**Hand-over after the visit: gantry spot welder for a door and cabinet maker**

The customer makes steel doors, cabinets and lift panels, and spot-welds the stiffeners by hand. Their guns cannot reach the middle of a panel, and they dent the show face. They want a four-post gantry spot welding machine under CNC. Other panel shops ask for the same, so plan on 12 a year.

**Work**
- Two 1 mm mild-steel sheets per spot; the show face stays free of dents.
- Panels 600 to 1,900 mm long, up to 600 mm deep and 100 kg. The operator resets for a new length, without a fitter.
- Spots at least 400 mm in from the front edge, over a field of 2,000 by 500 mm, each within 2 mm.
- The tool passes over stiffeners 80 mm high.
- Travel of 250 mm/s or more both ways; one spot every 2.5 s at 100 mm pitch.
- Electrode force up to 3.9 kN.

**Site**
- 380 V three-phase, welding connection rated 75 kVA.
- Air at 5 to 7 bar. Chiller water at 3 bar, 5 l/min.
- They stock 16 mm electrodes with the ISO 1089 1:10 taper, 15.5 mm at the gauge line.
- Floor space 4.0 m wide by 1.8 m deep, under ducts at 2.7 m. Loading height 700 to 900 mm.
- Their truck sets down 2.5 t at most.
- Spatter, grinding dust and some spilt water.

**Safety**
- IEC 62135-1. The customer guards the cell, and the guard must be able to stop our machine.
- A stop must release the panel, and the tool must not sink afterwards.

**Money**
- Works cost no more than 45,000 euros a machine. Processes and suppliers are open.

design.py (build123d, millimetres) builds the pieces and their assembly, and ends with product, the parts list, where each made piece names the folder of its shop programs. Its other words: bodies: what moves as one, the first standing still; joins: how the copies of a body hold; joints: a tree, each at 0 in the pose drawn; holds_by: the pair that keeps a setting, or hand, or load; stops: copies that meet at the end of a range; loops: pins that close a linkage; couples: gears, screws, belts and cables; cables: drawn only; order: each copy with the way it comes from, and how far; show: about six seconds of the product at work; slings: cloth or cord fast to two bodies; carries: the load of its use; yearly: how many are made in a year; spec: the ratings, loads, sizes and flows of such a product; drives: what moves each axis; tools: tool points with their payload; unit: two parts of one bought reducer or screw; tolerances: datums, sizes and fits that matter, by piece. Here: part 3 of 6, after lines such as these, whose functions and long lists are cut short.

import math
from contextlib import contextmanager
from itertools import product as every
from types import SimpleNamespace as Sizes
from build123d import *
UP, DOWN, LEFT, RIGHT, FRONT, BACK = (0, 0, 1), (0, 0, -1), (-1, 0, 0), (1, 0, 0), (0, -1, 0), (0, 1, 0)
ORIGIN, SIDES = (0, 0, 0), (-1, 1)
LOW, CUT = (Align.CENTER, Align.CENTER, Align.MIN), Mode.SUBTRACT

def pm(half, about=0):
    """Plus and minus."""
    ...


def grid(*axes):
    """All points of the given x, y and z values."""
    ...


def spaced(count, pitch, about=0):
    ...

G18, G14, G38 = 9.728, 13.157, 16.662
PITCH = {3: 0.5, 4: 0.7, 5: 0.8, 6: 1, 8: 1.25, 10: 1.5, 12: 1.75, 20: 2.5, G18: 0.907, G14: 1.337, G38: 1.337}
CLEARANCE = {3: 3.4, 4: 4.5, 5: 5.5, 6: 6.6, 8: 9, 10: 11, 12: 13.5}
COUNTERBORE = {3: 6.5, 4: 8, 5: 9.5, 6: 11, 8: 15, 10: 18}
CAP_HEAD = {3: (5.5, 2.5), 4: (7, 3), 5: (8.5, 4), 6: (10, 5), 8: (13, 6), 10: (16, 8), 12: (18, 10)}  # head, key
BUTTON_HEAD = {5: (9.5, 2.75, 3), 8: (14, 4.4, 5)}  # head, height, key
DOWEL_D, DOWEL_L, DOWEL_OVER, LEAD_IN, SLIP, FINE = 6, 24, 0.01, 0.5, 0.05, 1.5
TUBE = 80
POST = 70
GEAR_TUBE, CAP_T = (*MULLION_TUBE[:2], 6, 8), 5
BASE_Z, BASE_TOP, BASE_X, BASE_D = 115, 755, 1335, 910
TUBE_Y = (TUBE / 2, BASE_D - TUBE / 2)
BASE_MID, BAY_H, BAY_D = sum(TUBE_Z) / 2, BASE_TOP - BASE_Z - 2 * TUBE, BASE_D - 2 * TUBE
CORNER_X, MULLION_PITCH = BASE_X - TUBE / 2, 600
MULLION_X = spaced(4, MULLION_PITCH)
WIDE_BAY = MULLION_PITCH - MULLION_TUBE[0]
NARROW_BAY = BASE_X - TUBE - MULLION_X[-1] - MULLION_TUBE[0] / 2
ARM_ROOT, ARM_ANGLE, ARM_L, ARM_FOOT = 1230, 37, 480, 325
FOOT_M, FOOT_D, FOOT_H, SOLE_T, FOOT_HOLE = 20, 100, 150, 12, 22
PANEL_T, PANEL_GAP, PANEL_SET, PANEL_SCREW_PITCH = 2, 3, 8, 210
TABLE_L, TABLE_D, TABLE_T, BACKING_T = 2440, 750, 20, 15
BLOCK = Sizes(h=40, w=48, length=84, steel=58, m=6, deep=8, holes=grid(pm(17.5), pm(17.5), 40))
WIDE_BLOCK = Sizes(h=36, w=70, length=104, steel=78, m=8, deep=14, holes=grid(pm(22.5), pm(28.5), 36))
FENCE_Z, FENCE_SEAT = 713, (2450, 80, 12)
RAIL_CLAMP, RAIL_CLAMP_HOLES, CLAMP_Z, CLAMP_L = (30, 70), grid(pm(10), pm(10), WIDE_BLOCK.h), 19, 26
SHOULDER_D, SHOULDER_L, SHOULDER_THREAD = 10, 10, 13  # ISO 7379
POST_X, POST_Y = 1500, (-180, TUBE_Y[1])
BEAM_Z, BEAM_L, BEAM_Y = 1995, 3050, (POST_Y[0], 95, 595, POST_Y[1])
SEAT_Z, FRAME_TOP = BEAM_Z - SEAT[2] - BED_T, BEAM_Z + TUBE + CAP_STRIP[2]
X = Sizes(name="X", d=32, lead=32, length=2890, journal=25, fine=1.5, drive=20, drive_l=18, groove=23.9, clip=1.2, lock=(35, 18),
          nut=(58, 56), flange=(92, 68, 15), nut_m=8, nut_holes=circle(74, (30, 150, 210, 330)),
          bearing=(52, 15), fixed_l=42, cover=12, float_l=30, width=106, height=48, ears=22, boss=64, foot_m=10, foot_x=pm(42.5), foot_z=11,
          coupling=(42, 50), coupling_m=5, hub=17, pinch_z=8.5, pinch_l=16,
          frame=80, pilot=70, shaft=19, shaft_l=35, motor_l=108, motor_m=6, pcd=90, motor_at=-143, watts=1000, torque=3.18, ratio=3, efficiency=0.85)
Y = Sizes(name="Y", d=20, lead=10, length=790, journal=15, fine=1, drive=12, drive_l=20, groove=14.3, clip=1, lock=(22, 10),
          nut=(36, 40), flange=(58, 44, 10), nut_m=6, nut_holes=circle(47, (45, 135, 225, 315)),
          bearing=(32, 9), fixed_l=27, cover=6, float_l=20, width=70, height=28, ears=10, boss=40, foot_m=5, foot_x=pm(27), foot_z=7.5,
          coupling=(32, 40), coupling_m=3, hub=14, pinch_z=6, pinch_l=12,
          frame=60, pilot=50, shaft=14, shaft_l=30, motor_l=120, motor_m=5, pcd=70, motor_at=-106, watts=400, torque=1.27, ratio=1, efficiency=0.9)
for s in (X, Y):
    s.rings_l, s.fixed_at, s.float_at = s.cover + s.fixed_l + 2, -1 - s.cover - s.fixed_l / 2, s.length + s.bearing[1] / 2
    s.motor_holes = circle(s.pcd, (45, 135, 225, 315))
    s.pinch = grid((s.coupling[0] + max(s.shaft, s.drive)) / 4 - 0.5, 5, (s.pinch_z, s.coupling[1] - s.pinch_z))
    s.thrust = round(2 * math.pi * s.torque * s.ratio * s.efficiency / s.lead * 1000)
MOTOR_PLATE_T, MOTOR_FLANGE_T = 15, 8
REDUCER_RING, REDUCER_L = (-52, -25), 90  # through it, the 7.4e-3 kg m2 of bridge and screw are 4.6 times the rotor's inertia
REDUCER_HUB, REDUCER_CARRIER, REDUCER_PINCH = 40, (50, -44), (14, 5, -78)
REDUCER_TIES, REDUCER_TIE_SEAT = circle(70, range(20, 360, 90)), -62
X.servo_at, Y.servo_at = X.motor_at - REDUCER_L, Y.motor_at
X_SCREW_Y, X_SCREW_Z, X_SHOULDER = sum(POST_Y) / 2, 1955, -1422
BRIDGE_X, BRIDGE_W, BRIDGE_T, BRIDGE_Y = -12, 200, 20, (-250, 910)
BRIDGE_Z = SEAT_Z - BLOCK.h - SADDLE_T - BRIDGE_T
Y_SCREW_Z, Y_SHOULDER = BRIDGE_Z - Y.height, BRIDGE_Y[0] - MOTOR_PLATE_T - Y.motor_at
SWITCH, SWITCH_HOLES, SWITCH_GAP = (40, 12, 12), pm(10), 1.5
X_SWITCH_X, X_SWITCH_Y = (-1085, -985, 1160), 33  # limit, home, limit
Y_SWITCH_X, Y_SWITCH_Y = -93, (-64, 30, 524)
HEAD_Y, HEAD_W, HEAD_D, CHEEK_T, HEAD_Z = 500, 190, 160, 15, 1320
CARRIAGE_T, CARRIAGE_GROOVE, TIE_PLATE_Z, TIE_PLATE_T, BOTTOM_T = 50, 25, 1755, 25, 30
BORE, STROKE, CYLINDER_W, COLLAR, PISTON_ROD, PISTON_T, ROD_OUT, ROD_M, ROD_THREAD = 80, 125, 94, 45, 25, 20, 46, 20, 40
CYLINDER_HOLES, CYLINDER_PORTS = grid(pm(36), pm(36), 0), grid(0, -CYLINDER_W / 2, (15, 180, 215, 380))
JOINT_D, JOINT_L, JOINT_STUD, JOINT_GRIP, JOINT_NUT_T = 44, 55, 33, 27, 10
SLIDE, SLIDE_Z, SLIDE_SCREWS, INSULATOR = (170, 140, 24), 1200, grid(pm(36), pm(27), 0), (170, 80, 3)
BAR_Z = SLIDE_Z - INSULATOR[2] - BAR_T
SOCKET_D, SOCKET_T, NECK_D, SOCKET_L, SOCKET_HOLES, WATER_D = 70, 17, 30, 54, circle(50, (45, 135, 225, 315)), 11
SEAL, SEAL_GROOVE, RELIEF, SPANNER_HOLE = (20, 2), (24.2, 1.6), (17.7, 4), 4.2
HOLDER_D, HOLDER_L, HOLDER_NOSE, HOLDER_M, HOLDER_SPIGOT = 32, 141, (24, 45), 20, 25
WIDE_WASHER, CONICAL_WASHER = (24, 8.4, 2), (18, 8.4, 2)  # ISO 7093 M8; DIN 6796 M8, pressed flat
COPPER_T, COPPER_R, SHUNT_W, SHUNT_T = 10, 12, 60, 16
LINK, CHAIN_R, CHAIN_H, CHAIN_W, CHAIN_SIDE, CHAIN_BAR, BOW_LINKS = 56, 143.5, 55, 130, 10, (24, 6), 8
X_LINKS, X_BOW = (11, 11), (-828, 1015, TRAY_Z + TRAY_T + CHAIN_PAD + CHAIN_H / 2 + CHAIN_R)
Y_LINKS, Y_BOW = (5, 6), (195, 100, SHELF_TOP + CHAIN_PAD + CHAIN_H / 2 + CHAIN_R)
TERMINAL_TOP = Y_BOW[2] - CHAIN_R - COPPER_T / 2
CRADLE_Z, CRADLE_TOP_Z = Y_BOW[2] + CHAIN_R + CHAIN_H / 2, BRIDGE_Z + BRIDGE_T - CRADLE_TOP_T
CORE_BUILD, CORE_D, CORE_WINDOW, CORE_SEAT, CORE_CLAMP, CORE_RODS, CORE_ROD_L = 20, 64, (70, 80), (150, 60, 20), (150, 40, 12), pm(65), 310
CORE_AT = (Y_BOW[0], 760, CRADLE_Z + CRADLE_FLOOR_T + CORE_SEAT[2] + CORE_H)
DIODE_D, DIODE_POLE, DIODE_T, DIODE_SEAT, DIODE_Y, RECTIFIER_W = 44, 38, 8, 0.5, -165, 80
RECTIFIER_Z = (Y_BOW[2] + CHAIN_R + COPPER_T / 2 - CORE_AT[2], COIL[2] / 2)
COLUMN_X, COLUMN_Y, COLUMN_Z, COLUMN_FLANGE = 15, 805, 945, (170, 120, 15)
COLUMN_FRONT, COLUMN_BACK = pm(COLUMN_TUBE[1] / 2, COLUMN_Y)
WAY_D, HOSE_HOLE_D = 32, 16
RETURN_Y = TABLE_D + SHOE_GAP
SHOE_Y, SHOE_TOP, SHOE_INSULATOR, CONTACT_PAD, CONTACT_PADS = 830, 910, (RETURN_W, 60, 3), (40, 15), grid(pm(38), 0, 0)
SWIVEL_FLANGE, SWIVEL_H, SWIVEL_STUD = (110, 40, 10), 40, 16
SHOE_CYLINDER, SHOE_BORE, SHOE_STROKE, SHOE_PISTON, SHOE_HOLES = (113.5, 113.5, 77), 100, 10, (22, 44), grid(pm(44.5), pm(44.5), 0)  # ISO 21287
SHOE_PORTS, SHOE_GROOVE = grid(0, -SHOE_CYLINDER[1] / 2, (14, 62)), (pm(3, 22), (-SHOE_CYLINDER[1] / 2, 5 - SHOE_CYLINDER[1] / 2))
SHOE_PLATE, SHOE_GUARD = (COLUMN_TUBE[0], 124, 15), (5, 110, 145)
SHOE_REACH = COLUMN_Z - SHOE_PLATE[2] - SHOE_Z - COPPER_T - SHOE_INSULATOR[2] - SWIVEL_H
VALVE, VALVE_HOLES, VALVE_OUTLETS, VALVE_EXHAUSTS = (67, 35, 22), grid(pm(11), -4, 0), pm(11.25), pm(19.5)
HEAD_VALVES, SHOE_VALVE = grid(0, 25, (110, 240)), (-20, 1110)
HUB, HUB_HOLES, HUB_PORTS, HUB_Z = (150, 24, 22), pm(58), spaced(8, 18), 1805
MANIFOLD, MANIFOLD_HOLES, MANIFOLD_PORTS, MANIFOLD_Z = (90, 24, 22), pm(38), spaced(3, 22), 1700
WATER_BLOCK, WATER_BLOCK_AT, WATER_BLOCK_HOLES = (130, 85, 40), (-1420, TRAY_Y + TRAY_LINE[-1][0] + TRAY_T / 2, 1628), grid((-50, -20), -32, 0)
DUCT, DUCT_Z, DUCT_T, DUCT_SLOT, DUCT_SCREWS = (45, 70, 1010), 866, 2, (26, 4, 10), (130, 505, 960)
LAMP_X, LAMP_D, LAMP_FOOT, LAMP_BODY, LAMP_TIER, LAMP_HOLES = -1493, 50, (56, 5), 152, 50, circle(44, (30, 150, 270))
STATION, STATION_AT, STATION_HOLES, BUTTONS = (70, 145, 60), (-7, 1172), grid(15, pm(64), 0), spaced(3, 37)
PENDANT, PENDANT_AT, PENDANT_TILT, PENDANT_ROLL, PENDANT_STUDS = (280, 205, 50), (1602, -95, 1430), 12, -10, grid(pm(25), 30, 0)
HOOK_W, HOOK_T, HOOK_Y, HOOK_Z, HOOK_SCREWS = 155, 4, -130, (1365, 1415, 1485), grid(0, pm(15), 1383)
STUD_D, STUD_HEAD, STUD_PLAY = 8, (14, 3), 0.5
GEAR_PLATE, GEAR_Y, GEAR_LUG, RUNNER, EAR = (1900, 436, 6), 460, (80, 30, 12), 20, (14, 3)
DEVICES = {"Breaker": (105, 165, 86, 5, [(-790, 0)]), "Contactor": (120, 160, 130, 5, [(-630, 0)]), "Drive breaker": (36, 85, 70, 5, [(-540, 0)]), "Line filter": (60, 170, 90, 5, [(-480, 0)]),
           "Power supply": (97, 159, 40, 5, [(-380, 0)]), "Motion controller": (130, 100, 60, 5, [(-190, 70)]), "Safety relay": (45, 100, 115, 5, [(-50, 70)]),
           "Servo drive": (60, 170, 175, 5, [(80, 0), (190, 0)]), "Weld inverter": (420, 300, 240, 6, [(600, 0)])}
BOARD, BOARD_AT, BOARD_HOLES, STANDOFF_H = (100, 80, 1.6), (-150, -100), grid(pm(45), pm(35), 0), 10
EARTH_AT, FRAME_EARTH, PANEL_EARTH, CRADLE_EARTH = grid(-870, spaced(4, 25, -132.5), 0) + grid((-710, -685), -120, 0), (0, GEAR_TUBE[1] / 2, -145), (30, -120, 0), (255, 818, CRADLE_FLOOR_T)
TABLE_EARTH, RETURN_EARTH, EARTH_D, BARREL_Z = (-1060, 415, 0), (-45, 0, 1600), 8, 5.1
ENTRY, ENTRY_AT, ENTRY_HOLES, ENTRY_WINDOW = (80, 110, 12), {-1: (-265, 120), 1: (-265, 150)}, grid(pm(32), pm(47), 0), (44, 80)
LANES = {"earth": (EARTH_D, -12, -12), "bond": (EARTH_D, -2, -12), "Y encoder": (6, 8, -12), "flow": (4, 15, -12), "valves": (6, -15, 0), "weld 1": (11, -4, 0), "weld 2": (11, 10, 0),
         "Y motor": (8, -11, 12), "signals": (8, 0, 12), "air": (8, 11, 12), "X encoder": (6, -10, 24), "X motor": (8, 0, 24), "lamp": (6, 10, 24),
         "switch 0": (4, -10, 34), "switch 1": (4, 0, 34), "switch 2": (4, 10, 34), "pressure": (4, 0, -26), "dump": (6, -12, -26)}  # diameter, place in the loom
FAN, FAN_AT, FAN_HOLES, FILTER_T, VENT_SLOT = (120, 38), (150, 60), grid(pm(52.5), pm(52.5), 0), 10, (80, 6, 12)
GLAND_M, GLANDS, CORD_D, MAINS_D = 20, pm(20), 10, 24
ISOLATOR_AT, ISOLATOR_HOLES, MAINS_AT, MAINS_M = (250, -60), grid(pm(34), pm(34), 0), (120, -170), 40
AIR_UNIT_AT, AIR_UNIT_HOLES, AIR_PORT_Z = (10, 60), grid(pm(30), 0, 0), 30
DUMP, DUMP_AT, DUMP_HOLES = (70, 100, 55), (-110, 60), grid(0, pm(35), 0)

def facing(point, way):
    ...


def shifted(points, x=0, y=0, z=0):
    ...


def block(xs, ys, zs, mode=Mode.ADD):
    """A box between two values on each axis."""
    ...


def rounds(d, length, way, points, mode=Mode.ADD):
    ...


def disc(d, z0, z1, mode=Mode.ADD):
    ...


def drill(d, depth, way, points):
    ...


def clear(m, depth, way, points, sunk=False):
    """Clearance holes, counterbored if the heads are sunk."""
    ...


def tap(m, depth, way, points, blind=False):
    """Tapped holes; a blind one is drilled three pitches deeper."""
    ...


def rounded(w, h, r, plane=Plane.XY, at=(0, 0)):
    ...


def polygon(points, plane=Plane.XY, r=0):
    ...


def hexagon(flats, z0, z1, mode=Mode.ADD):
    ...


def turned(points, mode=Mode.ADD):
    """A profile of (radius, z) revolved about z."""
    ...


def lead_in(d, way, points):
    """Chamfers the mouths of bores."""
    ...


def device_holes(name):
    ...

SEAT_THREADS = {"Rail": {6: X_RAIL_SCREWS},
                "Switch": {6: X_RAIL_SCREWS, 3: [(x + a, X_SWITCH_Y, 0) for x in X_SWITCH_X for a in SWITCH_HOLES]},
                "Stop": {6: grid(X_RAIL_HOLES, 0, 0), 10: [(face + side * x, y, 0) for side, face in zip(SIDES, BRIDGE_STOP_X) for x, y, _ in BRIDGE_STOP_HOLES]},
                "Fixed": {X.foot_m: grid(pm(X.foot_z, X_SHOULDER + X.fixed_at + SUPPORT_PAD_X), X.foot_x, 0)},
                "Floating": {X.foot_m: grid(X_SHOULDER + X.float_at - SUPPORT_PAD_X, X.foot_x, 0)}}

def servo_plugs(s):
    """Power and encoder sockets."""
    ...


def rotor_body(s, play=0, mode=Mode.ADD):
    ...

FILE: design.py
def make_servo(s):
    with BuildPart() as case:
        extrude(rounded(s.frame, s.frame, 5), 28 - s.motor_l)
        for x, y, _ in s.motor_holes:  # flutes for the screws and their driver
            block((x - math.copysign(s.motor_m, x), 2 * x), (y - math.copysign(s.motor_m, y), 2 * y), (-s.motor_l, -MOTOR_FLANGE_T), CUT)
        disc(s.frame * 0.75, -s.motor_l, 28 - s.motor_l)  # encoder cover
        chamfer(case.edges().sort_by(Axis.Z)[0], 3)
        disc(s.pilot - 0.03, 0, 3)
        for _, y, z in servo_plugs(s):
            block(pm(10), (s.frame / 3, y), pm(10, z))
        clear(s.motor_m, MOTOR_FLANGE_T, DOWN, s.motor_holes)
        rotor_body(s, 0.05, CUT)
    return case.part


def make_servo_rotor(s):
    with BuildPart() as rotor:
        rotor_body(s)
        chamfer(rotor.edges().sort_by(Axis.Z)[-1], LEAD_IN)
    return rotor.part


def make_reducer_flange():
    """The face that seats on the motor plate lies on z = 0."""
    with BuildPart() as flange:
        extrude(rounded(X.frame, X.frame, 5), REDUCER_RING[1])
        disc(X.pilot - 0.03, 0, 3)
        Hole(X.shaft / 2 + 0.05)
        tap(X.motor_m, 12, DOWN, X.motor_holes)
        tap(5, 12, UP, shifted(REDUCER_TIES, z=REDUCER_RING[1]))
    return flange.part


def make_reducer_ring():
    with BuildPart() as ring:
        disc(X.frame, *REDUCER_RING)
        disc(REDUCER_CARRIER[0] + 10, REDUCER_CARRIER[1] - 0.1, REDUCER_RING[1], CUT)
        disc(X.shaft + 0.1, *REDUCER_RING, CUT)
        clear(5, REDUCER_L, DOWN, REDUCER_TIES)
    return ring.part


def make_reducer_adapter():
    with BuildPart() as adapter:
        extrude(rounded(X.frame, X.frame, 5, Plane.XY.offset(-REDUCER_L)), REDUCER_L + REDUCER_RING[0])
        disc(REDUCER_HUB + 6, -REDUCER_L, REDUCER_RING[0], CUT)
        drill(X.pilot, 4, UP, [(0, 0, -REDUCER_L)])
        lead_in(X.pilot, UP, [(0, 0, -REDUCER_L)])
        tap(X.motor_m, 14, UP, shifted(X.motor_holes, z=-REDUCER_L))
        clear(5, REDUCER_L, DOWN, REDUCER_TIES)
        drill(COUNTERBORE[5], REDUCER_L, DOWN, shifted(REDUCER_TIES, z=REDUCER_TIE_SEAT))
        drill(10, X.frame, BACK, [REDUCER_PINCH])  # for the hub's screw
    return adapter.part


def make_reducer_output():
    with BuildPart() as shaft:
        disc(*REDUCER_CARRIER, REDUCER_RING[1] - 0.1)
        disc(X.shaft, REDUCER_CARRIER[1], X.shaft_l)
        chamfer(shaft.edges().sort_by(Axis.Z)[-1], LEAD_IN)
    return shaft.part


def make_reducer_input():
    mouth = 5 - REDUCER_L
    with BuildPart() as hub:
        disc(REDUCER_HUB, mouth, REDUCER_RING[0] - 0.1)
        disc(X.shaft, mouth, REDUCER_CARRIER[1] - 0.1)
        disc(X.shaft, mouth, X.shaft_l + 1 - REDUCER_L, CUT)
        block((0, REDUCER_HUB), pm(0.75), (mouth, mouth + 20), CUT)
        drill(COUNTERBORE[4], REDUCER_HUB, BACK, [REDUCER_PINCH])
        clear(4, REDUCER_PINCH[1], FRONT, [REDUCER_PINCH])
        tap(4, REDUCER_HUB, FRONT, [REDUCER_PINCH])
    return hub.part


# ---------------------------------------------------------------- air, water and electrics, bought

VALVE_PORTS = Sizes(supply=[(0, -VALVE[1] / 2, VALVE[2] / 2)], exhausts=grid(VALVE_EXHAUSTS, -VALVE[1] / 2, VALVE[2] / 2), outlets=grid(VALVE_OUTLETS, VALVE[1] / 2, VALVE[2] / 2))
FITTING_L, FITTING_THREAD, TUBING, ELBOW = 18, 6, 8, (28, 0, 14)
PILOT_D, PILOT_Z, BRANCH_Z, BRANCH_SEAT = 4, 19, 14, 20


def make_valve():
    with BuildPart() as valve:
        extrude(rounded(*VALVE[:2], 2), VALVE[2])
        tap(G14, 8, BACK, VALVE_PORTS.supply)
        tap(G18, 8, BACK, VALVE_PORTS.exhausts)
        tap(G14, 8, FRONT, VALVE_PORTS.outlets)
        clear(4, VALVE[2], UP, VALVE_HOLES)
    return valve.part


def make_valve_coil():
    with BuildPart() as coil:
        block((VALVE[0] / 2, 47), pm(14), (1, VALVE[2] - 1))
        extrude(rounded(29, 29, 3, at=(61, 0)), VALVE[2])
        block((50, 72), (14, 40), (1, VALVE[2] - 1))  # plug
        rounds(14, 7, RIGHT, [(75, 0, VALVE[2] / 2)])
    return coil.part


def make_fitting(thread):
    with BuildPart() as fitting:
        disc(thread, -FITTING_THREAD, 0)
        hexagon(14 if thread == G18 else 17, 0, 8)
        disc(13.5, 8, FITTING_L)
        Hole(3)
        disc(TUBING, 4, FITTING_L, CUT)
    return fitting.part


def make_branch_fitting():
    with BuildPart() as fitting:
        disc(G14, -FITTING_THREAD, 0)
        hexagon(17, 0, 8)
        disc(13.5, 8, BRANCH_SEAT + 14)
        rounds(9, FITTING_L, RIGHT, [(0, 0, BRANCH_Z)])
        Hole(3)
        drill(TUBING, 14, UP, [(0, 0, BRANCH_SEAT)])
        drill(PILOT_D, FITTING_L, RIGHT, [(0, 0, BRANCH_Z)])
    return fitting.part


def make_tube_union():
    with BuildPart() as union:
        disc(14, *pm(FITTING_L, 2))
        Hole(3)
        drill(TUBING, FITTING_L, DOWN, [ORIGIN])
        drill(TUBING, FITTING_L, UP, [(0, 0, 4)])
    return union.part


def make_silencer(thread):
    with BuildPart() as silencer:
        disc(thread, -FITTING_THREAD, 0)
        hexagon(round(thread + 2.5), 0, 4)
        turned([(0, 4), (thread / 2, 4), (thread / 2 - 2, 16), (0, 16)])
        disc(5, -FITTING_THREAD, 12, CUT)
    return silencer.part


def make_port_plug():
    with BuildPart() as plug:
        disc(G14, -FITTING_THREAD, 0)
        hexagon(17, 0, 6)
    return plug.part


def make_water_plug():
    with BuildPart() as plug:
        disc(G18, -FITTING_THREAD, 1)
        hexagon(5, -3, 1, CUT)
    return plug.part


def make_flow_control(pilot=False):
    with BuildPart() as elbow:
        disc(G38, -FITTING_THREAD, 0)
        hexagon(19, 0, 5)
        disc(21, 5, 24)
        disc(8, 24, 28)
        disc(20, 28, 33)  # needle knob
        rounds(14, ELBOW[0], RIGHT, [(0, 0, ELBOW[2])])
        disc(9, -FITTING_THREAD, 20, CUT)
        drill(TUBING, ELBOW[0], LEFT, [ELBOW])
        if pilot:
            rounds(9, 14, BACK, [(0, 8, PILOT_Z)])
            drill(PILOT_D, 14, BACK, [(0, 8, PILOT_Z)])
    return elbow.part


def distributor(size, holes, ports, d):
    """A block with a row of sockets along its lower side and the feed on top."""
    with BuildPart() as piece:
        extrude(rounded(*size[:2], 3), size[2])
        for way, points in ((FRONT, grid(ports, -size[1] / 2, size[2] / 2)), (BACK, [(0, size[1] / 2, size[2] / 2)])):
            rounds(14, 8, way, points)
            drill(d, 8, way, points)
        clear(4, size[2], UP, grid(holes, 0, 0))
    return piece.part


def make_signal_hub():
    return distributor(HUB, HUB_HOLES, HUB_PORTS, 10)


def make_air_manifold():
    return distributor(MANIFOLD, MANIFOLD_HOLES, MANIFOLD_PORTS, TUBING)


WATER_PORTS = grid(-WATER_BLOCK[0] / 2, (-34, -21), WATER_BLOCK[2] / 2)


def make_water_manifold():
    with BuildPart() as piece:
        extrude(rounded(*WATER_BLOCK[:2], 4), WATER_BLOCK[2])
        drill(TUBING, WATER_BLOCK[0], RIGHT, WATER_PORTS)
        tap(5, 10, UP, WATER_BLOCK_HOLES)
    return piece.part


def make_air_unit():
    with BuildPart() as unit:
        extrude(rounded(90, 50, 4), 55)
        rounds(42, 95, FRONT, [(0, -25, 30)])  # filter bowl
        rounds(36, 55, BACK, [(0, 25, 30)])  # regulator knob
        disc(42, 55, 72)  # gauge with its switch
        drill(TUBING, 90, RIGHT, [(-45, 0, AIR_PORT_Z)])
        tap(5, 10, UP, AIR_UNIT_HOLES)
    return unit.part


def make_dump_valve():
    w, h, d = DUMP
    with BuildPart() as valve:
        extrude(rounded(w, h, 4), d)
        with Locations(*grid(pm(w / 4), h / 2 + 15, AIR_PORT_Z)):  # a coil for each channel
            Box(30, 30, 30)
        rounds(24, 45, FRONT, [(0, -h / 2, AIR_PORT_Z)])  # silencer
        rounds(30, 14, UP, [(0, -28, d)])  # lock-out knob
        drill(TUBING, w, RIGHT, [(-w / 2, 0, AIR_PORT_Z)])
        tap(5, 10, UP, DUMP_HOLES)
    return valve.part


def make_proximity_switch():
    with BuildPart() as switch:
        extrude(rounded(*SWITCH[:2], 2), SWITCH[2])
        clear(3, SWITCH[2], DOWN, grid(SWITCH_HOLES, 0, SWITCH[2]), sunk=True)
    return switch.part


def make_device(name):
    """A case on two mounting ears, stepped at top and bottom for its terminals, with cooling slots down its sides."""
    w, h, d, m, _ = DEVICES[name]
    with BuildPart() as device:
        Box(w, h + 2 * EAR[0], EAR[1], align=LOW)
        Box(w, h, d * 0.7, align=LOW)
        Box(w, h - 36, d, align=LOW)
        drill(8, 6, DOWN, grid(spaced(3, w / 3.5), pm(h / 2 - 9), d * 0.7))  # terminal screws
        block(pm(w / 4), pm(h / 10, h / 8), (d - 1.5, d), CUT)  # window for the display or lever
        with Locations(*grid(pm(w / 2), spaced(5, h / 8), d * 0.4)):
            Box(4, h / 20, d * 0.4, mode=CUT)
        clear(m, EAR[1], UP, device_holes(name))
    return device.part


def make_isolator():
    with BuildPart() as switch:
        extrude(rounded(88, 88, 6), 12)
        disc(70, -90, 0)
        disc(56, 12, 20)
        block(pm(8), pm(36), (20, 42))
        tap(5, 10, UP, ISOLATOR_HOLES)
    return switch.part


def make_entry_plate():
    with BuildPart() as plate:
        extrude(rounded(*ENTRY[:2], 6), ENTRY[2])
        for name, (d, x, y) in LANES.items():
            if name != "air":
                drill(d + 0.2, ENTRY[2], UP, [(-x, y, 0)])
        tap(5, 10, UP, ENTRY_HOLES)
    return plate.part


def make_gland(m, cable):
    with BuildPart() as gland:
        disc(m, -10, 0)
        hexagon(m * 1.25, 0, m * 0.3)
        disc(m * 1.2, m * 0.3, m * 1.2)
        fillet(gland.edges().sort_by(Axis.Z)[-1], m * 0.15)
        Hole(cable / 2 + 0.1)
    return gland.part


def make_cable_bush(hole, wall):
    """Four slit fingers, whose barbs catch behind the wall."""
    r, grip = hole / 2 - 0.1, wall + 0.4
    with BuildPart() as bush:
        turned([(r - 1, 1.5), (r + 1.6, 1.5), (r + 1.6, 0), (r, 0), (r, -grip), (r + 0.7, -grip), (r - 0.3, -grip - 2.5), (r - 1, -grip - 2.5)])
        for xs, ys in ((pm(hole), pm(1)), (pm(1), pm(hole))):
            block(xs, ys, (-grip - 3, -0.5), CUT)
    return bush.part


def make_cable_clip():
    with BuildPart() as clip:
        Box(20, 20, 19, align=LOW)
        block(pm(10), pm(8.5), (1.5, 17.5), CUT)
        block(pm(10), pm(0.5), (17, 19), CUT)
    return clip.part


def make_earth_lug():
    with BuildPart() as lug:
        disc(13, 0, 2)
        block((-12, 0), pm(4), (0, 2))
        rounds(EARTH_D + 2, 14, LEFT, [(-9, 0, BARREL_Z)])
        drill(EARTH_D, 12, LEFT, [(-11, 0, BARREL_Z)])
        Hole(CLEARANCE[6] / 2)
    return lug.part


def make_fan():
    side, depth = FAN
    with BuildPart() as fan:
        extrude(rounded(side, side, 6), depth)
        disc(side - 4, 0, depth, CUT)
        disc(54, 0, depth - 4)
        with PolarLocations(42, 4, 45):  # struts
            Box(36, 5, 4, align=LOW)
        with Locations((0, 0, depth / 2)):
            with PolarLocations(39, 5):  # blades
                Box(32, 32, 1.5, rotation=(40, 0, 0))
        tap(4, 12, UP, FAN_HOLES)
    return fan.part


def make_fan_filter():
    with BuildPart() as grille:
        extrude(rounded(FAN[0], FAN[0], 6), FILTER_T)
        extrude(rounded(FAN[0] - 26, FAN[0] - 12, 4), FILTER_T - 2, mode=CUT)  # holds the mat
        with Locations(*grid(0, spaced(9, VENT_SLOT[2]), FILTER_T)):
            Box(FAN[0] - 30, 8, FILTER_T, mode=CUT)
        clear(4, FILTER_T, UP, FAN_HOLES)
    return grille.part


DUCT_GAPS = ((15, 110), (640, 810))  # fingers broken out of the rear wall for the loom


def make_duct():
    """Its floor lies on x = 0, and it opens toward -x."""
    w, d, length = DUCT
    with BuildPart() as duct:
        block((DUCT_T - w, 0), pm(d / 2), (0, length))
        block((-w, -DUCT_T), pm(d / 2 - DUCT_T), (0, length), CUT)
        with Locations(*grid(-w / 2, 0, spaced(length // DUCT_SLOT[2] - 1, DUCT_SLOT[2], length / 2))):
            Box(DUCT_SLOT[0], d, DUCT_SLOT[1], mode=CUT)
        for gap in DUCT_GAPS:
            block((-w, -DUCT_T), (0, d), gap, CUT)
        clear(5, DUCT_T, LEFT, grid(0, 0, DUCT_SCREWS))
    return duct.part


def make_duct_lid():
    w, d, length = DUCT
    with BuildPart() as lid:
        block((-w, 7 - w), pm(d / 2 + 1.5), (0, length))
        block((DUCT_T - w, 0), pm(d / 2), (0, length), CUT)
    return lid.part


def make_lamp_base():
    r, (d, t) = LAMP_D / 2, LAMP_FOOT
    with BuildPart() as base:
        turned([(6, 0), (d / 2, 0), (d / 2, t), (14, t), (12, 92), (r - 7, 100), (r - 7, LAMP_BODY - 45), (6, LAMP_BODY - 45)])
        clear(4, t, UP, LAMP_HOLES)
        drill(7, d, BACK, [(0, 0, 14)])
    return base.part


def make_lamp_module(height, closed=False):
    with BuildPart() as module:
        disc(LAMP_D, 0, height)
        chamfer(module.edges().filter_by(GeomType.CIRCLE), 2 if closed else 1)
        if not closed:
            disc(LAMP_D - 8, 3, height, CUT)
    return module.part


def make_button_box():
    w, h, d = STATION
    with BuildPart() as box:
        extrude(rounded(w, h, 6), d)
        fillet(box.edges().group_by(Axis.Z)[-1], 2)
        block(pm(w / 2 - 3), pm(h / 2 - 16), (3, d - 3), CUT)
        drill(22, 3, DOWN, grid(0, BUTTONS, d))  # IEC 60947-5-1
        with Locations(*grid(24, BUTTONS, d)):  # legend plates
            Box(15, 28, 3)
        with BuildSketch(Plane.XY.offset(d - 18)):  # seam of the lid
            RectangleRounded(w + 2, h + 2, 7)
            RectangleRounded(w - 2, h - 2, 5, mode=CUT)
        extrude(amount=1, mode=CUT)
        drill(10, 20, BACK, [(0, -h / 2, d / 2)])
        clear(4, d, UP, STATION_HOLES)
        drill(9, d, UP, shifted(STATION_HOLES, z=5))
    return box.part


def make_push_button():
    with BuildPart() as button:
        turned([(0, -35), (11, -35), (11, 0), (15, 0), (14, 11), (11.5, 11), (11.5, 9), (10.5, 9), (10.5, 12), (0, 12)])
    return button.part


def make_box_gland():
    with BuildPart() as gland:
        hexagon(27, 0, 7)
        disc(27, 7, 25)
        fillet(gland.edges().sort_by(Axis.Z)[-1], 6)
        Hole(5)
    return gland.part


def make_pendant():
    w, h, d = PENDANT
    with BuildPart() as case:
        extrude(rounded(w, h, 22), d)
        chamfer(case.edges().group_by(Axis.Z)[0], 10)
        fillet(case.edges().group_by(Axis.Z)[-1], 5)
        block((-75, 95), pm(65), (d - 2, d), CUT)  # touch screen
        with Locations(*grid(116, spaced(6, 24), d)):  # jog keys
            Box(20, 15, 3)
        with BuildSketch(Plane.XY.offset(10)):  # carrying loop
            with Locations((-30, h / 2)):
                RectangleRounded(130, 56, 22)
                RectangleRounded(110, 36, 14, mode=CUT)
        extrude(amount=10)
        rounds(STUD_D, HOOK_T + STUD_PLAY, DOWN, PENDANT_STUDS)
        rounds(*STUD_HEAD, DOWN, shifted(PENDANT_STUDS, z=-HOOK_T - STUD_PLAY))
    return case.part


def make_pendant_grip():
    w, h, d = PENDANT
    with BuildPart() as grip:
        extrude(polygon([(-105, 30), (-100, 64), (-55, 74), (-10, 68), (15, 54), (58, 52), (58, 28)], Plane.YZ.offset(-w / 2 - 8), 9), 48, dir=RIGHT)
        extrude(rounded(w, h, 22), d, mode=CUT)
    return grip.part


def make_emergency_stop():
    with BuildPart() as button:
        turned([(0, 0), (14, 0), (14, 8), (9, 8), (9, 13), (18, 15), (18, 24), (12, 28), (0, 29)])
    return button.part


def make_levelling_foot():
    with BuildPart() as foot:
        turned([(0, SOLE_T), (FOOT_D / 2, SOLE_T), (FOOT_D / 2, SOLE_T + 7), (18, 38), (0, 38)])
        hexagon(24, 38, 50)
        disc(FOOT_M, 50, FOOT_H)
    return foot.part


def make_foot_sole():
    with BuildPart() as sole:
        disc(FOOT_D, 0, SOLE_T)
        chamfer(sole.edges().sort_by(Axis.Z)[0], 2)
    return sole.part


# ---------------------------------------------------------------- standard fasteners

def shank(m, length):
    tip = min(0.6, 0.12 * m)
    return [(m / 2, 0), (m / 2, tip - length), (m / 2 - tip, -length), (0, -length)]

def make_cap_screw(m, length):
    head, key = CAP_HEAD[m]
    with BuildPart() as screw:
        turned([(0, m), (head / 2 - m / 10, m), (head / 2, 0.9 * m), (head / 2, 0), *shank(m, length)])
        hexagon(key, 0.45 * m, m, CUT)
    return screw.part


def make_button_screw(m, length):
    head, height, key = BUTTON_HEAD[m]
    with BuildPart() as screw:
        with BuildSketch(Plane.XZ):
            with BuildLine():
                Polyline((head / 2, 0.15 * height), (head / 2, 0), *shank(m, length), (0, height), (0.22 * head, height))
                ThreePointArc((0.22 * head, height), (0.4 * head, 0.6 * height), (head / 2, 0.15 * height))
            make_face()
        revolve(axis=Axis.Z)
        hexagon(key, 0.4 * height, height, CUT)
    return screw.part


def make_shoulder_screw():
    with BuildPart() as screw:
        turned([(0, SHOULDER_L + 7), (7.3, SHOULDER_L + 7), (8, SHOULDER_L + 6.3), (8, SHOULDER_L), (SHOULDER_D / 2, SHOULDER_L), (SHOULDER_D / 2, 0), *shank(8, SHOULDER_THREAD)])
        hexagon(5, SHOULDER_L + 3, SHOULDER_L + 7, CUT)
    return screw.part


def make_nut(m, flats, height, collar=0):
    with BuildPart() as nut:
        hexagon(flats, 0, height)
        turned([(m / 2, 0), (flats / 2, 0), (flats * 0.6, 0.15 * height), (flats * 0.6, 0.85 * height), (flats / 2, height), (m / 2, height)], Mode.INTERSECT)
        if collar:
            turned([(m / 2, height), (0.47 * flats, height), (0.4 * flats, height + collar), (m / 2, height + collar)])
    return nut.part


def make_washer(outside, bore, t, slit=0):
    with BuildPart() as washer:
        disc(outside, 0, t)
        Hole(bore / 2)
        if slit:
            block((0, outside), pm(slit / 2), (0, t), CUT)
    return washer.part


def make_pin(d, z0, z1):
    with BuildPart() as pin:
        disc(d, z0, z1)
        chamfer(pin.edges().filter_by(GeomType.CIRCLE), 0.6)
    return pin.part


def make_standoff():
    with BuildPart() as standoff:
        hexagon(5.5, 0, STANDOFF_H)
        disc(3, -6, 0)
        tap(3, 6, DOWN, [(0, 0, STANDOFF_H)])
    return standoff.part


def make_o_ring():
    with BuildPart() as ring:
        Torus(sum(SEAL) / 2, SEAL[1] / 2)
    return ring.part


# ---------------------------------------------------------------- list of pieces

BLUE, BLACK, ZINC, CLEAR, COPPER = "#1c3cc0 paint", "black plastic", "zinc steel", "anodised aluminium", "copper"
STEEL, SHEET, ALUMINIUM, LAMINATE = "mild steel S235", "steel DC01", "aluminium 6061-T6", "phenolic laminate"
PIECES = {}


def made(material, finish, names):
    for name in names.split(", "):
        PIECES[name] = {"folder": name.lower().replace(" ", "_"), "material": material, "finish": finish}


def bought(name, sold_as, material, finish, grams, *threads):
    PIECES[name] = {"bought": sold_as, "material": material, "finish": finish, "grams": grams}
    if threads:
        PIECES[name]["threads"] = sum(threads, [])


def thread(d, length, way, points, pitch=None, male=False):
    return [{"male": male, "d": d, "pitch": pitch or PITCH[d], "from": list(p), "to": list(Vector(p) + Vector(way) * length)} for p in points]


made(STEEL, BLUE, "Front tube, Rear tube, Right arm, Left arm, Cross tube, Upright, Mullion, Gear mullion, Tube cap, Foot pad, Foot boss, Post pad, Panel strip, Backing plate")
made(STEEL, BLUE, "Wide sill, Narrow sill, End sill, Gear lug, Gear runner, Cord hook")
made(STEEL, BLUE, "Plain post, Control post, Rear post, Foot flange, Head flange, Gusset, Mid rail, Mid rail plate, Tray riser, Chain tray")
made(STEEL, "dark grey paint", "Pendant bracket")
made(STEEL, BLUE, "Beam pad, Top beam, Short tie, Long tie, Rail seat, Switch seat, Stop seat, Cap strip, Lamp strip, Fixed pad, Floating pad, Motor seat, Bridge stop")
made(STEEL, BLUE, "Cradle top, Cradle post, Cradle floor, Return column, Column flange, Shoe plate, Shoe guard, Switch vane, Vane spacer, Chain shelf")
made(STEEL, "blackened steel", "Long saddle, Chain bracket, Y nut housing, Core clamp, Diode yoke, Thrust disc")
made(STEEL, "bright steel", "Fence seat")
made(STEEL, ZINC, "Fence upright, Fence bar, Clamp plate, Y vane, Y stop")
made(STEEL, "light grey paint", "Gear plate")
made(SHEET, BLUE, "Wide panel, Narrow panel, Supply panel, Fan panel, Floor pan, Side deck")
made(ALUMINIUM, CLEAR, "Right fence plate, Left fence plate, X motor plate, Y motor plate, Bridge plate, Short saddle, X nut housing, Y rail spacer")
made(ALUMINIUM, CLEAR, "Carriage, Tie plate, Cylinder plate, Left cheek, Right cheek, Slide plate, Shelf arm, Rail stop")
made(LAMINATE, BLACK, "Core seat, Diode insulator, Insulating sleeve, Return insulator, Shoe insulator, Slide insulator, Terminal insulator")
made("acetal (POM)", "white plastic", "Locator, Back stop")
made(COPPER, COPPER, "Copper table, Contact rail, Secondary turn, Cooling loop, Centre tap, Rectifier block, Busbar, Return bar, Contact shoe, Contact pad, Angle bar, Terminal bar, Water tube")
made(COPPER, COPPER, "Electrode holder, Electrode")
made("brass C360", "brass", "Electrode bar, Holder socket, Tube carrier, Band cooler")
made("hardened shaft steel", "chrome", "Guide rod")
made("FR4", "green plastic", "Interface board")
PIECES["Slide plate"]["threads"] = thread(ROD_M, SLIDE[2], UP, [ORIGIN], FINE)
PIECES["Holder socket"]["threads"] = thread(HOLDER_M, HOLDER_SPIGOT + 2, DOWN, [(0, 0, SOCKET_L)], FINE)
PIECES["Electrode holder"]["threads"] = thread(HOLDER_M, HOLDER_SPIGOT - RELIEF[1], UP, [(0, 0, -HOLDER_SPIGOT)], FINE, True)

GUIDE, FENCE_GUIDE = "profile rail and carriage 25, standard, 26.5 kN, rail cut to length", "profile rail and carriage 25, long flanged, 2400 long, 32.7 kN"
bought("X rail", GUIDE, "bearing steel", "ground steel", 8540)
bought("Y rail", GUIDE, "bearing steel", "ground steel", 3080)
bought("Rail block", GUIDE, "bearing steel", "ground steel", 510, thread(BLOCK.m, BLOCK.deep, DOWN, BLOCK.holes))
bought("Fence rail", FENCE_GUIDE, "bearing steel", "ground steel", 7700)
bought("Fence block", FENCE_GUIDE, "bearing steel", "ground steel", 800, thread(WIDE_BLOCK.m, WIDE_BLOCK.deep, DOWN, WIDE_BLOCK.holes))
HAND_CLAMP = "manual clamping element for a size 25 profile rail, socket screw, holds 1200 N at 7 N m"
bought("Rail clamp", HAND_CLAMP, "steel", "nickel", 380, thread(6, 8, DOWN, RAIL_CLAMP_HOLES), thread(8, 22, FRONT, [(0, RAIL_CLAMP[1] / 2, CLAMP_Z)]))
bought("Rail clamp screw", HAND_CLAMP, "steel", ZINC, 16, thread(8, CLAMP_L, DOWN, [ORIGIN], male=True))
bought("Bridge buffer", "buffer pad 60 x 14 x 25, polyurethane 90 Shore A", "polyurethane", "white plastic", 25)
bought("Y buffer", "buffer block 20 x 20 x 20, polyurethane 90 Shore A", "polyurethane", "white plastic", 10)
for seat, grams in zip(SEAT_THREADS, (1460, 1460, 1630, 36, 37)):
    bought(f"{seat} bed", "epoxy casting resin for machine joints, filled, 160 MPa", "resin", BLUE, grams)
COUPLINGS = {"X": "backlash-free jaw coupling, 21 N m, 42 N m peak,", "Y": "disc coupling"}
for s, bearings, grams in ((X, ("7205", "6205"), (16700, 1210, 2050, 330, 1150, 60, 90, 2, 125, 2700, 900)), (Y, ("7002", "6002"), (1850, 340, 520, 70, 360, 15, 22, 1, 75, 1050, 350))):
    g, n = iter(grams), s.name
    spindle = f"ball screw and nut {s.d} x {s.lead}, thread {s.length} long, with wipers"
    fixed = f"fixed support unit BK{s.journal}, two sealed angular contact ball bearings {bearings[0]}"
    floating = f"floating support unit BF{s.journal}, ball bearing {bearings[1]}"
    servo = f"AC servo motor 220 V {s.watts} W, {s.torque} N m, 3000 rpm, flange {s.frame}, 17-bit absolute encoder"
    bought(f"{n} ball screw", spindle, "bearing steel", "bright steel", next(g), thread(s.journal, s.lock[1] + 3, UP, [(0, 0, -s.rings_l - s.lock[1] - 1)], s.fine, True))
    bought(f"{n} ball nut", spindle, "bearing steel", "grey steel", next(g))
    bought(f"{n} fixed support", fixed, "steel", "blackened steel", next(g))
    bought(f"{n} fixed bearings", fixed, "bearing steel", "ground steel", next(g))
    bought(f"{n} floating support", floating, "steel", "blackened steel", next(g))
    bought(f"{n} floating bearing", floating, "bearing steel", "ground steel", next(g))
    bought(f"{n} lock nut", f"bearing lock nut M{s.journal}x{s.fine}", "steel", "blackened steel", next(g), thread(s.journal, s.lock[1], UP, [ORIGIN], s.fine))
    bought(f"{n} circlip", f"shaft circlip DIN 471 {s.journal} x {s.clip}", "spring steel", "blackened steel", next(g))
    bought(f"{n} coupling", f"{COUPLINGS[n]} with clamping hubs {s.coupling[0]} x {s.coupling[1]}, bores {s.shaft} and {s.drive}", "aluminium", "aluminium", next(g),
           thread(s.coupling_m, 12, FRONT, [(x, -0.75, z) for x, _, z in s.pinch]))
    bought(f"{n} servo", servo, "aluminium", "black paint", next(g))
    bought(f"{n} servo rotor", servo, "steel", "bright steel", next(g))
    PIECES[f"{n} circlip"]["flexible"] = True
REDUCER = f"planetary reducer {X.ratio}:1, flange {X.frame}, 40 N m, 5 arcmin, input hub with clamping screw"
bought("Reducer flange", REDUCER, "aluminium", "black paint", 450, thread(X.motor_m, 12, DOWN, X.motor_holes), thread(5, 12, UP, shifted(REDUCER_TIES, z=REDUCER_RING[1])))
bought("Reducer ring", REDUCER, "steel", "nickel", 650)
bought("Reducer adapter", REDUCER, "aluminium", "black paint", 450, thread(X.motor_m, 14, UP, shifted(X.motor_holes, z=-REDUCER_L)))
bought("Reducer output", REDUCER, "steel", "bright steel", 420)
bought("Reducer input", REDUCER, "steel", "bright steel", 250, thread(4, 12, FRONT, [(REDUCER_PINCH[0], -0.75, REDUCER_PINCH[2])]))

TANDEM, COMPACT = "tandem air cylinder 80 x 125, cushioned, magnetic piston, 3900 N at 4.1 bar", "compact air cylinder 100 x 10, with two-point position switch 24 V, 3220 N at 4.1 bar"
SOLENOID, TOWER, BOX = "pneumatic solenoid valve 5/2, G1/4, 24 V DC 3 W", "signal tower 50 mm, three LED tiers, 24 V 2 W each", "push button station 22 mm, three buttons, 24 V"
TEACH, FOOT = "teach pendant 24 V 10 W, touch screen, two-channel emergency stop", "levelling foot M20 x 100, base 100, polyurethane pad, 1500 kg"
bought("Weld cylinder", TANDEM, "aluminium", "dark grey paint", 3300, thread(10, 18, UP, CYLINDER_HOLES), thread(G38, 10, BACK, CYLINDER_PORTS))
bought("Cylinder barrel", TANDEM, "aluminium", CLEAR, 335)
bought("Piston rod", TANDEM, "chromed steel C45", "chrome", 2200, thread(ROD_M, ROD_THREAD, DOWN, [(0, 0, -ROD_OUT)], FINE, True))
bought("Reed switch", "reed switch 24 V with tie-rod bracket", "PA6", BLACK, 10, thread(3, 5, RIGHT, shifted(CYLINDER_HOLES[-1:], 5)))
bought("Shoe cylinder", COMPACT, "aluminium", CLEAR, 1500, thread(10, 17, UP, SHOE_HOLES), thread(G18, 7, BACK, SHOE_PORTS))
bought("Shoe piston", COMPACT, "aluminium", "chrome", 620, thread(12, SWIVEL_STUD + 4, DOWN, [(0, 0, SHOE_REACH)]))
bought("Shoe switch", COMPACT, "PA6", BLACK, 5)
bought("Shoe swivel", "flanged ball coupling for a piston rod M12, 5 degrees, 10 kN", "steel", ZINC, 480, thread(12, SWIVEL_STUD, UP, [(0, 0, SWIVEL_H)], male=True))
bought("Guide bush", "linear ball bush 20 x 32 x 80, long, oval flange, with wipers, 1400 N", "bearing steel", "ground steel", 260)
bought("Floating joint", "floating joint M20x1.5", "steel", "blackened steel", 560, thread(ROD_M, JOINT_GRIP + 2, DOWN, [ORIGIN], FINE), thread(ROD_M, JOINT_STUD, DOWN, [(0, 0, -JOINT_L)], FINE, True))
bought("Valve", SOLENOID, "aluminium", "aluminium", 105, thread(G14, 8, BACK, VALVE_PORTS.supply), thread(G18, 8, BACK, VALVE_PORTS.exhausts), thread(G14, 8, FRONT, VALVE_PORTS.outlets))
bought("Valve coil", SOLENOID, "PA6", BLACK, 110)
for name, sold_as, size, grams in (("Small fitting", "push-in fitting G1/8, 8 mm tube", G18, 13), ("Large fitting", "push-in fitting G1/4, 8 mm tube", G14, 18),
                                   ("Small silencer", "sintered silencer G1/8", G18, 8), ("Large silencer", "sintered silencer G3/8", G38, 28), ("Port plug", "screw plug G1/4", G14, 18),
                                   ("Water plug", "socket screw plug G1/8, with thread sealant", G18, 4),
                                   ("Branch fitting", "push-in run tee G1/4, 8 mm tube, 4 mm branch, swivelling", G14, 24), ("Flow control", "one-way flow control elbow G3/8, 8 mm tube, swivelling", G38, 60),
                                   ("Pilot check", "flow control elbow with pilot-operated check G3/8, 8 mm tube, 4 mm pilot, swivelling", G38, 75)):
    bought(name, sold_as, "brass", "brass", grams, thread(size, FITTING_THREAD, DOWN, [ORIGIN], male=True))
bought("Tube union", "push-in straight union 8 mm, for water, copper or plastic tube", "brass", "nickel", 20)
bought("Air unit", "filter regulator G3/8 with gauge and pressure switch, 10 bar", "aluminium", "dark grey paint", 700, thread(5, 10, UP, AIR_UNIT_HOLES))
bought("Dump valve", "two-channel monitored safety exhaust valve 3/2, G1/4, soft start, lockable, 24 V DC 2 x 2 W", "aluminium", "dark grey paint", 1100, thread(5, 10, UP, DUMP_HOLES))
bought("Air manifold", "push-in manifold, 8 mm tube, three outlets", "PBT", BLACK, 60)
bought("Water manifold", "water manifold, flow and return, with flow switch", "brass", "brass", 3200, thread(5, 10, UP, WATER_BLOCK_HOLES))
bought("Signal hub", "fieldbus distributor 24 V, eight keyed M12 sockets, outputs on a supply of their own", "PA6", BLACK, 150)
bought("Proximity switch", "inductive proximity switch 24 V, 40 x 12 x 12, range 4", "PBT", "light grey plastic", 20)
bought("Cut core", "cut strip-wound C core half, 20 x 64, window 70 x 80", "electrical steel", "#6a5a78 paint", 1750)
bought("Primary coil", "potted primary coil 500 V 1 kHz 75 kVA, 52 turns, with thermostat", "copper in resin", "#b5532e plastic", 3400)
bought("Diode", "welding diode, disc 44 x 8, 200 V 7000 A", "copper", "nickel", 100)
bought("Disc spring", "disc spring DIN 2093 A 50, bore 25.4, 3 thick, 4.1 high when free, 11000 N as fitted", "spring steel 51CrV4", "blackened steel", 34.3)
bought("Thermostat", "bimetal thermostat 70 C, normally closed, 24 V, insulated, M4 stud", "brass", "brass", 8, thread(4, 6, DOWN, [ORIGIN], male=True))
BRAID, CHAIN = "flexible braided copper strap 60 x 16 with pressed ends", "drag chain 43 x 110, pitch 56, R110, with shelf dividers"
bought("Shunt", BRAID, "braided copper", COPPER, 2100)
bought("Shunt end", BRAID, COPPER, COPPER, 540)
bought("Band end", "pressed end of a laminated copper band 100 x 10", COPPER, COPPER, 700)
bought("Return strap", "flexible braided copper strap 120 x 10 with pressed ends", "braided copper", COPPER, 1800)
bought("Chain link", CHAIN, "PA6-GF30", BLACK, 122)
bought("Lower chain foot", CHAIN, "PA6-GF30", BLACK, 130)
bought("Upper chain foot", CHAIN, "PA6-GF30", BLACK, 130)
bought("Chain pin", CHAIN, "acetal (POM)", "#d8c818 plastic", 3)
bought("Duct", "slotted wiring duct 70 x 45 with lid", "PVC", "light grey plastic", 330)
bought("Duct lid", "slotted wiring duct 70 x 45 with lid", "PVC", "light grey plastic", 220)
bought("Lamp base", TOWER, "ABS", "white plastic", 70)
bought("Lamp body", TOWER, "ABS", "white plastic", 50)
for colour, shade in (("Green", "#12c050"), ("Amber", "#f7eea0"), ("Red", "#c8101c")):
    bought(f"{colour} lamp", TOWER, "PC", f"{shade} plastic", 45)
bought("Lamp cap", TOWER, "ABS", "white plastic", 15)
bought("Button box", BOX, "ABS", "#f7b512 plastic", 220)
bought("Start button", BOX, "PA6", "#12a888 plastic", 37)
bought("Halt button", BOX, "PA6", "#f09030 plastic", 37)
bought("Box gland", BOX, "PA6", "white plastic", 12)
bought("Pendant", TEACH, "PC-ABS", "dark grey plastic", 1300)
bought("Pendant grip", TEACH, "PC-ABS", BLACK, 120)
bought("Emergency stop", TEACH, "PA6", "#d81e1e plastic", 25)
bought("Levelling foot", FOOT, "steel", ZINC, 1300, thread(FOOT_M, 100, DOWN, [(0, 0, FOOT_H)], male=True))
bought("Foot sole", FOOT, "polyurethane", "#e87a28 plastic", 110)
bought("Breaker", "moulded-case circuit breaker 3 x 100 A, 400 V, with neutral terminal and 6 A fused control tap", "PA6-GF30 V0", "light grey plastic", 1900)
bought("Drive breaker", "miniature circuit breaker 1+N, 230 V, C16 A", "PA6-GF30 V0", "light grey plastic", 220)
bought("Contactor", "contactor 4 x 150 A, 400 V, coil 24 V 5 W", "PA6-GF30 V0", "light grey plastic", 2500)
bought("Line filter", "line filter 250 V 16 A", "steel", ZINC, 1100)
bought("Power supply", "enclosed power supply 24 V 150 W, 6.5 A", "aluminium", "aluminium", 520)
bought("Motion controller", "motion controller 24 V 10 W, two axes, fieldbus master", "ABS V0", "dark grey plastic", 450)
bought("Safety relay", "two-channel safety relay 24 V 3 W, instant and off-delayed contacts", "ABS V0", "yellow plastic", 300)
bought("Servo drive", "AC servo drive 220 V 1 kW, 6 A, 18 A peak, safe torque off", "aluminium", "dark grey plastic", 1500)
bought("Weld inverter", "medium-frequency weld inverter 380 V 75 kVA, 1 kHz, 400 A, air-cooled, with weld timer and current sensor", "steel", "light grey paint", 28000)
bought("Isolator", "main isolator switch 4 x 160 A, 400 V, lockable", "PA6-GF30 V0", BLACK, 650, thread(5, 10, UP, ISOLATOR_HOLES))
bought("Entry plate", "cable entry plate with grommets, seventeen cables", "PA6", BLACK, 100, thread(5, 10, UP, ENTRY_HOLES))
bought("Large bush", f"snap-in cable grommet for a {WAY_D} mm hole", "PA6", BLACK, 2)
bought("Small bush", f"snap-in cable grommet for a {HOSE_HOLE_D} mm hole", "PA6", BLACK, 1)
bought("Cable clip", "self-adhesive cable clip 20 x 20", "PA6", BLACK, 2)
bought("Earth lug", "crimped earth ring terminal M6, 16 mm2", COPPER, "tin", 5)
bought("Lock washer", "spring lock washer M6, DIN 127 B, 6.1 x 11.8 x 1.6", "spring steel", ZINC, 0.9)
bought("Lock nut M4", "hexagon lock nut M4 with nylon ring", "steel", ZINC, 1.1, thread(4, 5, UP, [ORIGIN]))
bought("Dowel", f"ISO8734 {DOWEL_D}x{DOWEL_L} hardened dowel pin, tolerance m6", "hardened steel, 60 HRC", "ground steel", 5.33)
bought("Wide washer", "large or penny washer ISO7093 M8, 24 x 2, zinc steel", "mild steel", ZINC, 6.23)
bought("Conical washer", "conical spring washer M8, DIN 6796, 8.4 x 18 x 2, 2.6 high when free", "spring steel", ZINC, 3.1)
bought("Shoulder screw", "shoulder screw 10 x 10, M8, ISO 7379, 12.9", "steel", "blackened steel", 20.4, thread(8, SHOULDER_THREAD, DOWN, [ORIGIN], male=True))
bought("Fan", "axial fan 120 x 120 x 38, 24 V 7 W, 185 m3/h, with threaded inserts", "PBT", BLACK, 300, thread(4, 12, UP, FAN_HOLES))
bought("Fan filter", "filter grille 120 x 120 with mat, IP54", "ABS", BLACK, 60)
for name, m, grams in (("Mains gland", MAINS_M, 80), ("Cable gland", GLAND_M, 13)):
    bought(name, f"cable gland M{m} x 1.5, nylon, IP68", "PA6", BLACK, grams, thread(m, 10, DOWN, [ORIGIN], FINE, True))
    bought(f"{name} nut", f"gland lock nut M{m}x1.5", "PA6", BLACK, m // 5, thread(m, 5, UP, [ORIGIN], FINE))
bought("Standoff", "male-female hexagon standoff M3 x 10 + 6", "brass", "brass", 2, thread(3, 6, DOWN, [ORIGIN], male=True), thread(3, 6, DOWN, [(0, 0, STANDOFF_H)]))
for name, standard in (("Foot nut", "ISO4035 M20"), ("Joint nut", "ISO4035 M20x1.5"), ("Washer M8", "ISO7089 M8"),
                       ("Lock nut M6", "ISO7040 M6"), ("Lock nut M8", "ISO7040 M8"),
                       ("Core rod", f"ROD M8x{CORE_ROD_L}"), ("O ring", f"ORING {SEAL[0]}x{SEAL[1]}")):
    PIECES[name] = {"bought": standard}


# ---------------------------------------------------------------- places of the copies, in the order of assembly

TO_FRONT, TO_BACK, TO_LEFT, TO_RIGHT = (Plane(ORIGIN, x, z).location for x, z in ((RIGHT, FRONT), (LEFT, BACK), (FRONT, LEFT), (BACK, RIGHT)))
HANGING, ACROSS = Rot(180, 0, 0), Rot(0, 0, 90)
PLACES, BODIES, JOINS, STEPS, FLOATS = {}, {"frame": []}, [], [[]], []


def copy_of(piece, place, body):
    PLACES.setdefault(piece, []).append(place)
    BODIES.setdefault(body, []).append(f"{piece}-{len(PLACES[piece])}")
    return BODIES[body][-1]


def spot(place, point):
    return tuple(round(v, 3) for v in (place * Pos(*point)).position)


def step(names, way, travel):
    STEPS[-1].append({"put": names, "from": list(way), "travel": travel} if STEPS[-1] else {"put": names})


def put(piece, places, way=None, body="frame", travel=300, own=UP):
    """Copies that come from one way, or else each along an axis of its own."""
    names, ways = [], {}
    for place in places if isinstance(places, list) else [places]:
        names.append(copy_of(piece, place, body))
        ways.setdefault(way or spot(Rot(*place.orientation), own), []).append(names[-1])
    for w, together in ways.items():
        step(together, w, travel)
    return names


def put_unit(way, *parts, travel=300):
    """The parts of one bought unit: (piece, place, body)."""
    names = [copy_of(*part) for part in parts]
    step(names, way, travel)
    return names


def on(place, points, way=UP):
    return [place * facing(p, way) for p in points]


def screws(m, length, places, body="frame", kind="Screw", singly=False):  # class 8.8; on the bridge and all that it carries they are set with thread locker
    name = f"{kind} M{m}x{length}"
    PIECES[name] = {"bought": f"{'ISO4762' if kind == 'Screw' else 'ISO7380'} M{m}x{length}", "finish": ZINC}
    for lot in places if singly else [places]:
        put(name, lot, body=body, travel=length + 15)


def bus_screws(length, places, body, kind="Screw"):
    """A busbar joint as in DIN 43673: the wide washer spreads 12 kN to 30 MPa, and the conical one keeps it as the copper settles."""
    put("Wide washer", places, body=body, travel=30)
    put("Conical washer", [place * Pos(0, 0, WIDE_WASHER[2]) for place in places], body=body, travel=30)
    screws(8, length, [place * Pos(0, 0, WIDE_WASHER[2] + CONICAL_WASHER[2]) for place in places], body, kind)


def join(kind, these, those):
    JOINS.extend([a, b, kind] for a in these for b in those)


def dowel(pins, holder):
    join("press", pins, holder)


def weld(these, those):  # MAG fillet and flare welds; sheet is stitched and seam-sealed
    join("weld", these, those)
    return these


@contextmanager
def group(name, way=UP, travel=300, path=None):
    """What is built aside, and then goes in as one."""
    STEPS.append([])
    yield
    steps = STEPS.pop()
    STEPS[-1] += [{"group": name, "steps": steps}, {"put": [f"@{name}"], **({"path": path} if path else {"from": list(way), "travel": travel})}]


@contextmanager
def through_bays(side):
    """What goes in through the open bays of the front (-1) or rear (1), and then up to the table."""
    first = len(STEPS[-1])
    yield
    STEPS[-1][first:] = [{"put": each["put"], "path": [[0, 0, -150], [0, side * 500, 0]]} for each in STEPS[-1][first:]]


ARMS = {side: Pos(side * ARM_ROOT, 0, 0) * Rot(0, 0, 90 - side * (90 + ARM_ANGLE)) * Pos(0, side * TUBE / 2, 0) for side in SIDES}
BAYS = [(bay, Pos(x, y, BASE_MID) * turn) for y, turn in ((PANEL_SET, TO_FRONT), (BASE_D - PANEL_SET, TO_BACK))
        for bay, xs in ((WIDE_BAY, spaced(3, MULLION_PITCH)), (NARROW_BAY, pm(BASE_X - TUBE - NARROW_BAY / 2))) for x in xs]
ENDS = {side: Pos(side * (BASE_X - PANEL_SET), BASE_D / 2, BASE_MID) * turn for side, turn in zip(SIDES, (TO_LEFT, TO_RIGHT))}
MIDDLE_FEET = [Pos(0, y, 0) for y in TUBE_Y]
OUTER_FEET = [Pos(spot(ARMS[side], (ARM_FOOT, 0, 0))) for side in SIDES] + [Pos(x, TUBE_Y[1], 0) for x in pm(POST_X)]
GEAR = Pos(0, GEAR_Y - GEAR_PLATE[2], BASE_MID) * TO_FRONT
BOARD_PLACE = GEAR * Pos(*BOARD_AT, STANDOFF_H)
FENCE_LINE = Pos(0, -FENCE_SEAT[2], FENCE_Z) * TO_FRONT
BRIDGE = Pos(BRIDGE_X, 0, 0)
UNDER_BRIDGE, HEAD = BRIDGE * Pos(0, 0, BRIDGE_Z), BRIDGE * Pos(0, HEAD_Y, 0)
X.place, Y.place = Pos(X_SHOULDER, X_SCREW_Y, X_SCREW_Z) * TO_RIGHT, BRIDGE * Pos(0, Y_SHOULDER, Y_SCREW_Z) * TO_BACK
CORE, COLUMN, CYLINDER, BAR = BRIDGE * Pos(*CORE_AT), BRIDGE * Pos(COLUMN_X, 0, 0), HEAD * Pos(0, 0, HEAD_Z + BOTTOM_T), HEAD * Pos(0, 0, BAR_Z)
SHOE, RECTIFIER = COLUMN * Pos(0, SHOE_Y, COLUMN_Z - SHOE_PLATE[2]) * HANGING, CORE * Pos(0, DIODE_Y, 0)
CHEEKS = {side: HEAD * Pos(side * (HEAD_W / 2 + CHEEK_T), 0, HEAD_Z) for side in SIDES}
VALVES = [CHEEKS[-1] * Plane(p, UP, LEFT).location for p in HEAD_VALVES] + [COLUMN * Pos(SHOE_VALVE[0], COLUMN_BACK, SHOE_VALVE[1]) * TO_BACK * Rot(0, 0, 180)]
HUBS = [COLUMN * Pos(0, COLUMN_BACK, HUB_Z) * TO_BACK, HEAD * Pos(0, HEAD_D / 2, TIE_PLATE_Z + TIE_PLATE_T / 2) * TO_BACK]
AIR_MANIFOLD, WATER_MANIFOLD = COLUMN * Pos(0, COLUMN_BACK, MANIFOLD_Z) * TO_BACK, Pos(*WATER_BLOCK_AT) * TO_BACK
X_SWITCHES = [Pos(x, BEAM_Y[1] + X_SWITCH_Y, SEAT_Z) * HANGING for x in X_SWITCH_X]
Y_SWITCHES = [UNDER_BRIDGE * Pos(Y_SWITCH_X, y, 0) * ACROSS * HANGING for y in Y_SWITCH_Y]
REEDS = [CYLINDER * Pos(0, 0, z) * Rot(0, 0, turn) for z, turn in ((50, 0), (145, 90))]
LAMP = Pos(LAMP_X, BEAM_Y[0], FRAME_TOP)
BUTTON_BOX = Pos(POST_X + STATION_AT[0], POST_Y[0] - POST / 2, STATION_AT[1]) * TO_FRONT
BAND_ENDS = [HEAD * Pos(Y_BOW[0], 0, TERMINAL_TOP), RECTIFIER * Pos(0, 0, RECTIFIER_Z[0]) * Rot(0, 180, 0)]
COOLER, UNDER_TABLE = BAND_ENDS[0] * Pos(0, 0, COPPER_T), Pos(0, TABLE_D / 2, BASE_TOP)
GEAR_EARTHS = [GEAR * Pos(*p) * Rot(0, 0, turn) for p, turn in zip(EARTH_AT, (0, 0, 0, 0, 90, 90))]
EARTHS = Sizes(frame=Pos(MULLION_X[0], GEAR_Y + GEAR_TUBE[1] / 2, BASE_MID) * Plane(FRAME_EARTH, RIGHT, BACK).location, panel=ENDS[-1] * Pos(*PANEL_EARTH) * HANGING * Rot(0, 0, 90),
               cradle=BRIDGE * Pos(0, 0, CRADLE_Z) * Pos(*CRADLE_EARTH) * Rot(0, 0, -90), table=UNDER_TABLE * Pos(*TABLE_EARTH) * HANGING * Rot(0, 0, -90),
               secondary=COLUMN * Pos(0, RETURN_Y, 0) * Pos(*RETURN_EARTH) * TO_FRONT)
X_CHAIN = Sizes(name="x", bow=Pos(*X_BOW), runs=X_LINKS, ends=("frame", "bridge"))
Y_CHAIN = Sizes(name="y", bow=BRIDGE * Pos(*Y_BOW) * ACROSS, runs=Y_LINKS, ends=("carriage", "bridge"))


def link_angles(chain, laid=0):
    """The bend at each pivot, once so many more links lie on the lower run."""
    first = chain.runs[0] + laid
    return [180 / BOW_LINKS * max(0, min(1, i - first + 0.5, first + BOW_LINKS + 0.5 - i)) for i in range(sum(chain.runs) + BOW_LINKS)]


for chain in (X_CHAIN, Y_CHAIN):
    chain.feet = [chain.bow * Pos(n * LINK, 0, side * CHAIN_R) * Rot(90 + 90 * side, 0, 0) for n, side in zip(chain.runs, SIDES)]
    chain.links, pivot = {}, chain.feet[0] * Rot(0, 0, 180)
    for i, angle in enumerate(link_angles(chain)):
        chain.links[f"{chain.name} link {i + 1}"] = pivot * Rot(0, -angle, 0)
        pivot = pivot * Rot(0, -angle, 0) * Pos(LINK, 0, 0)
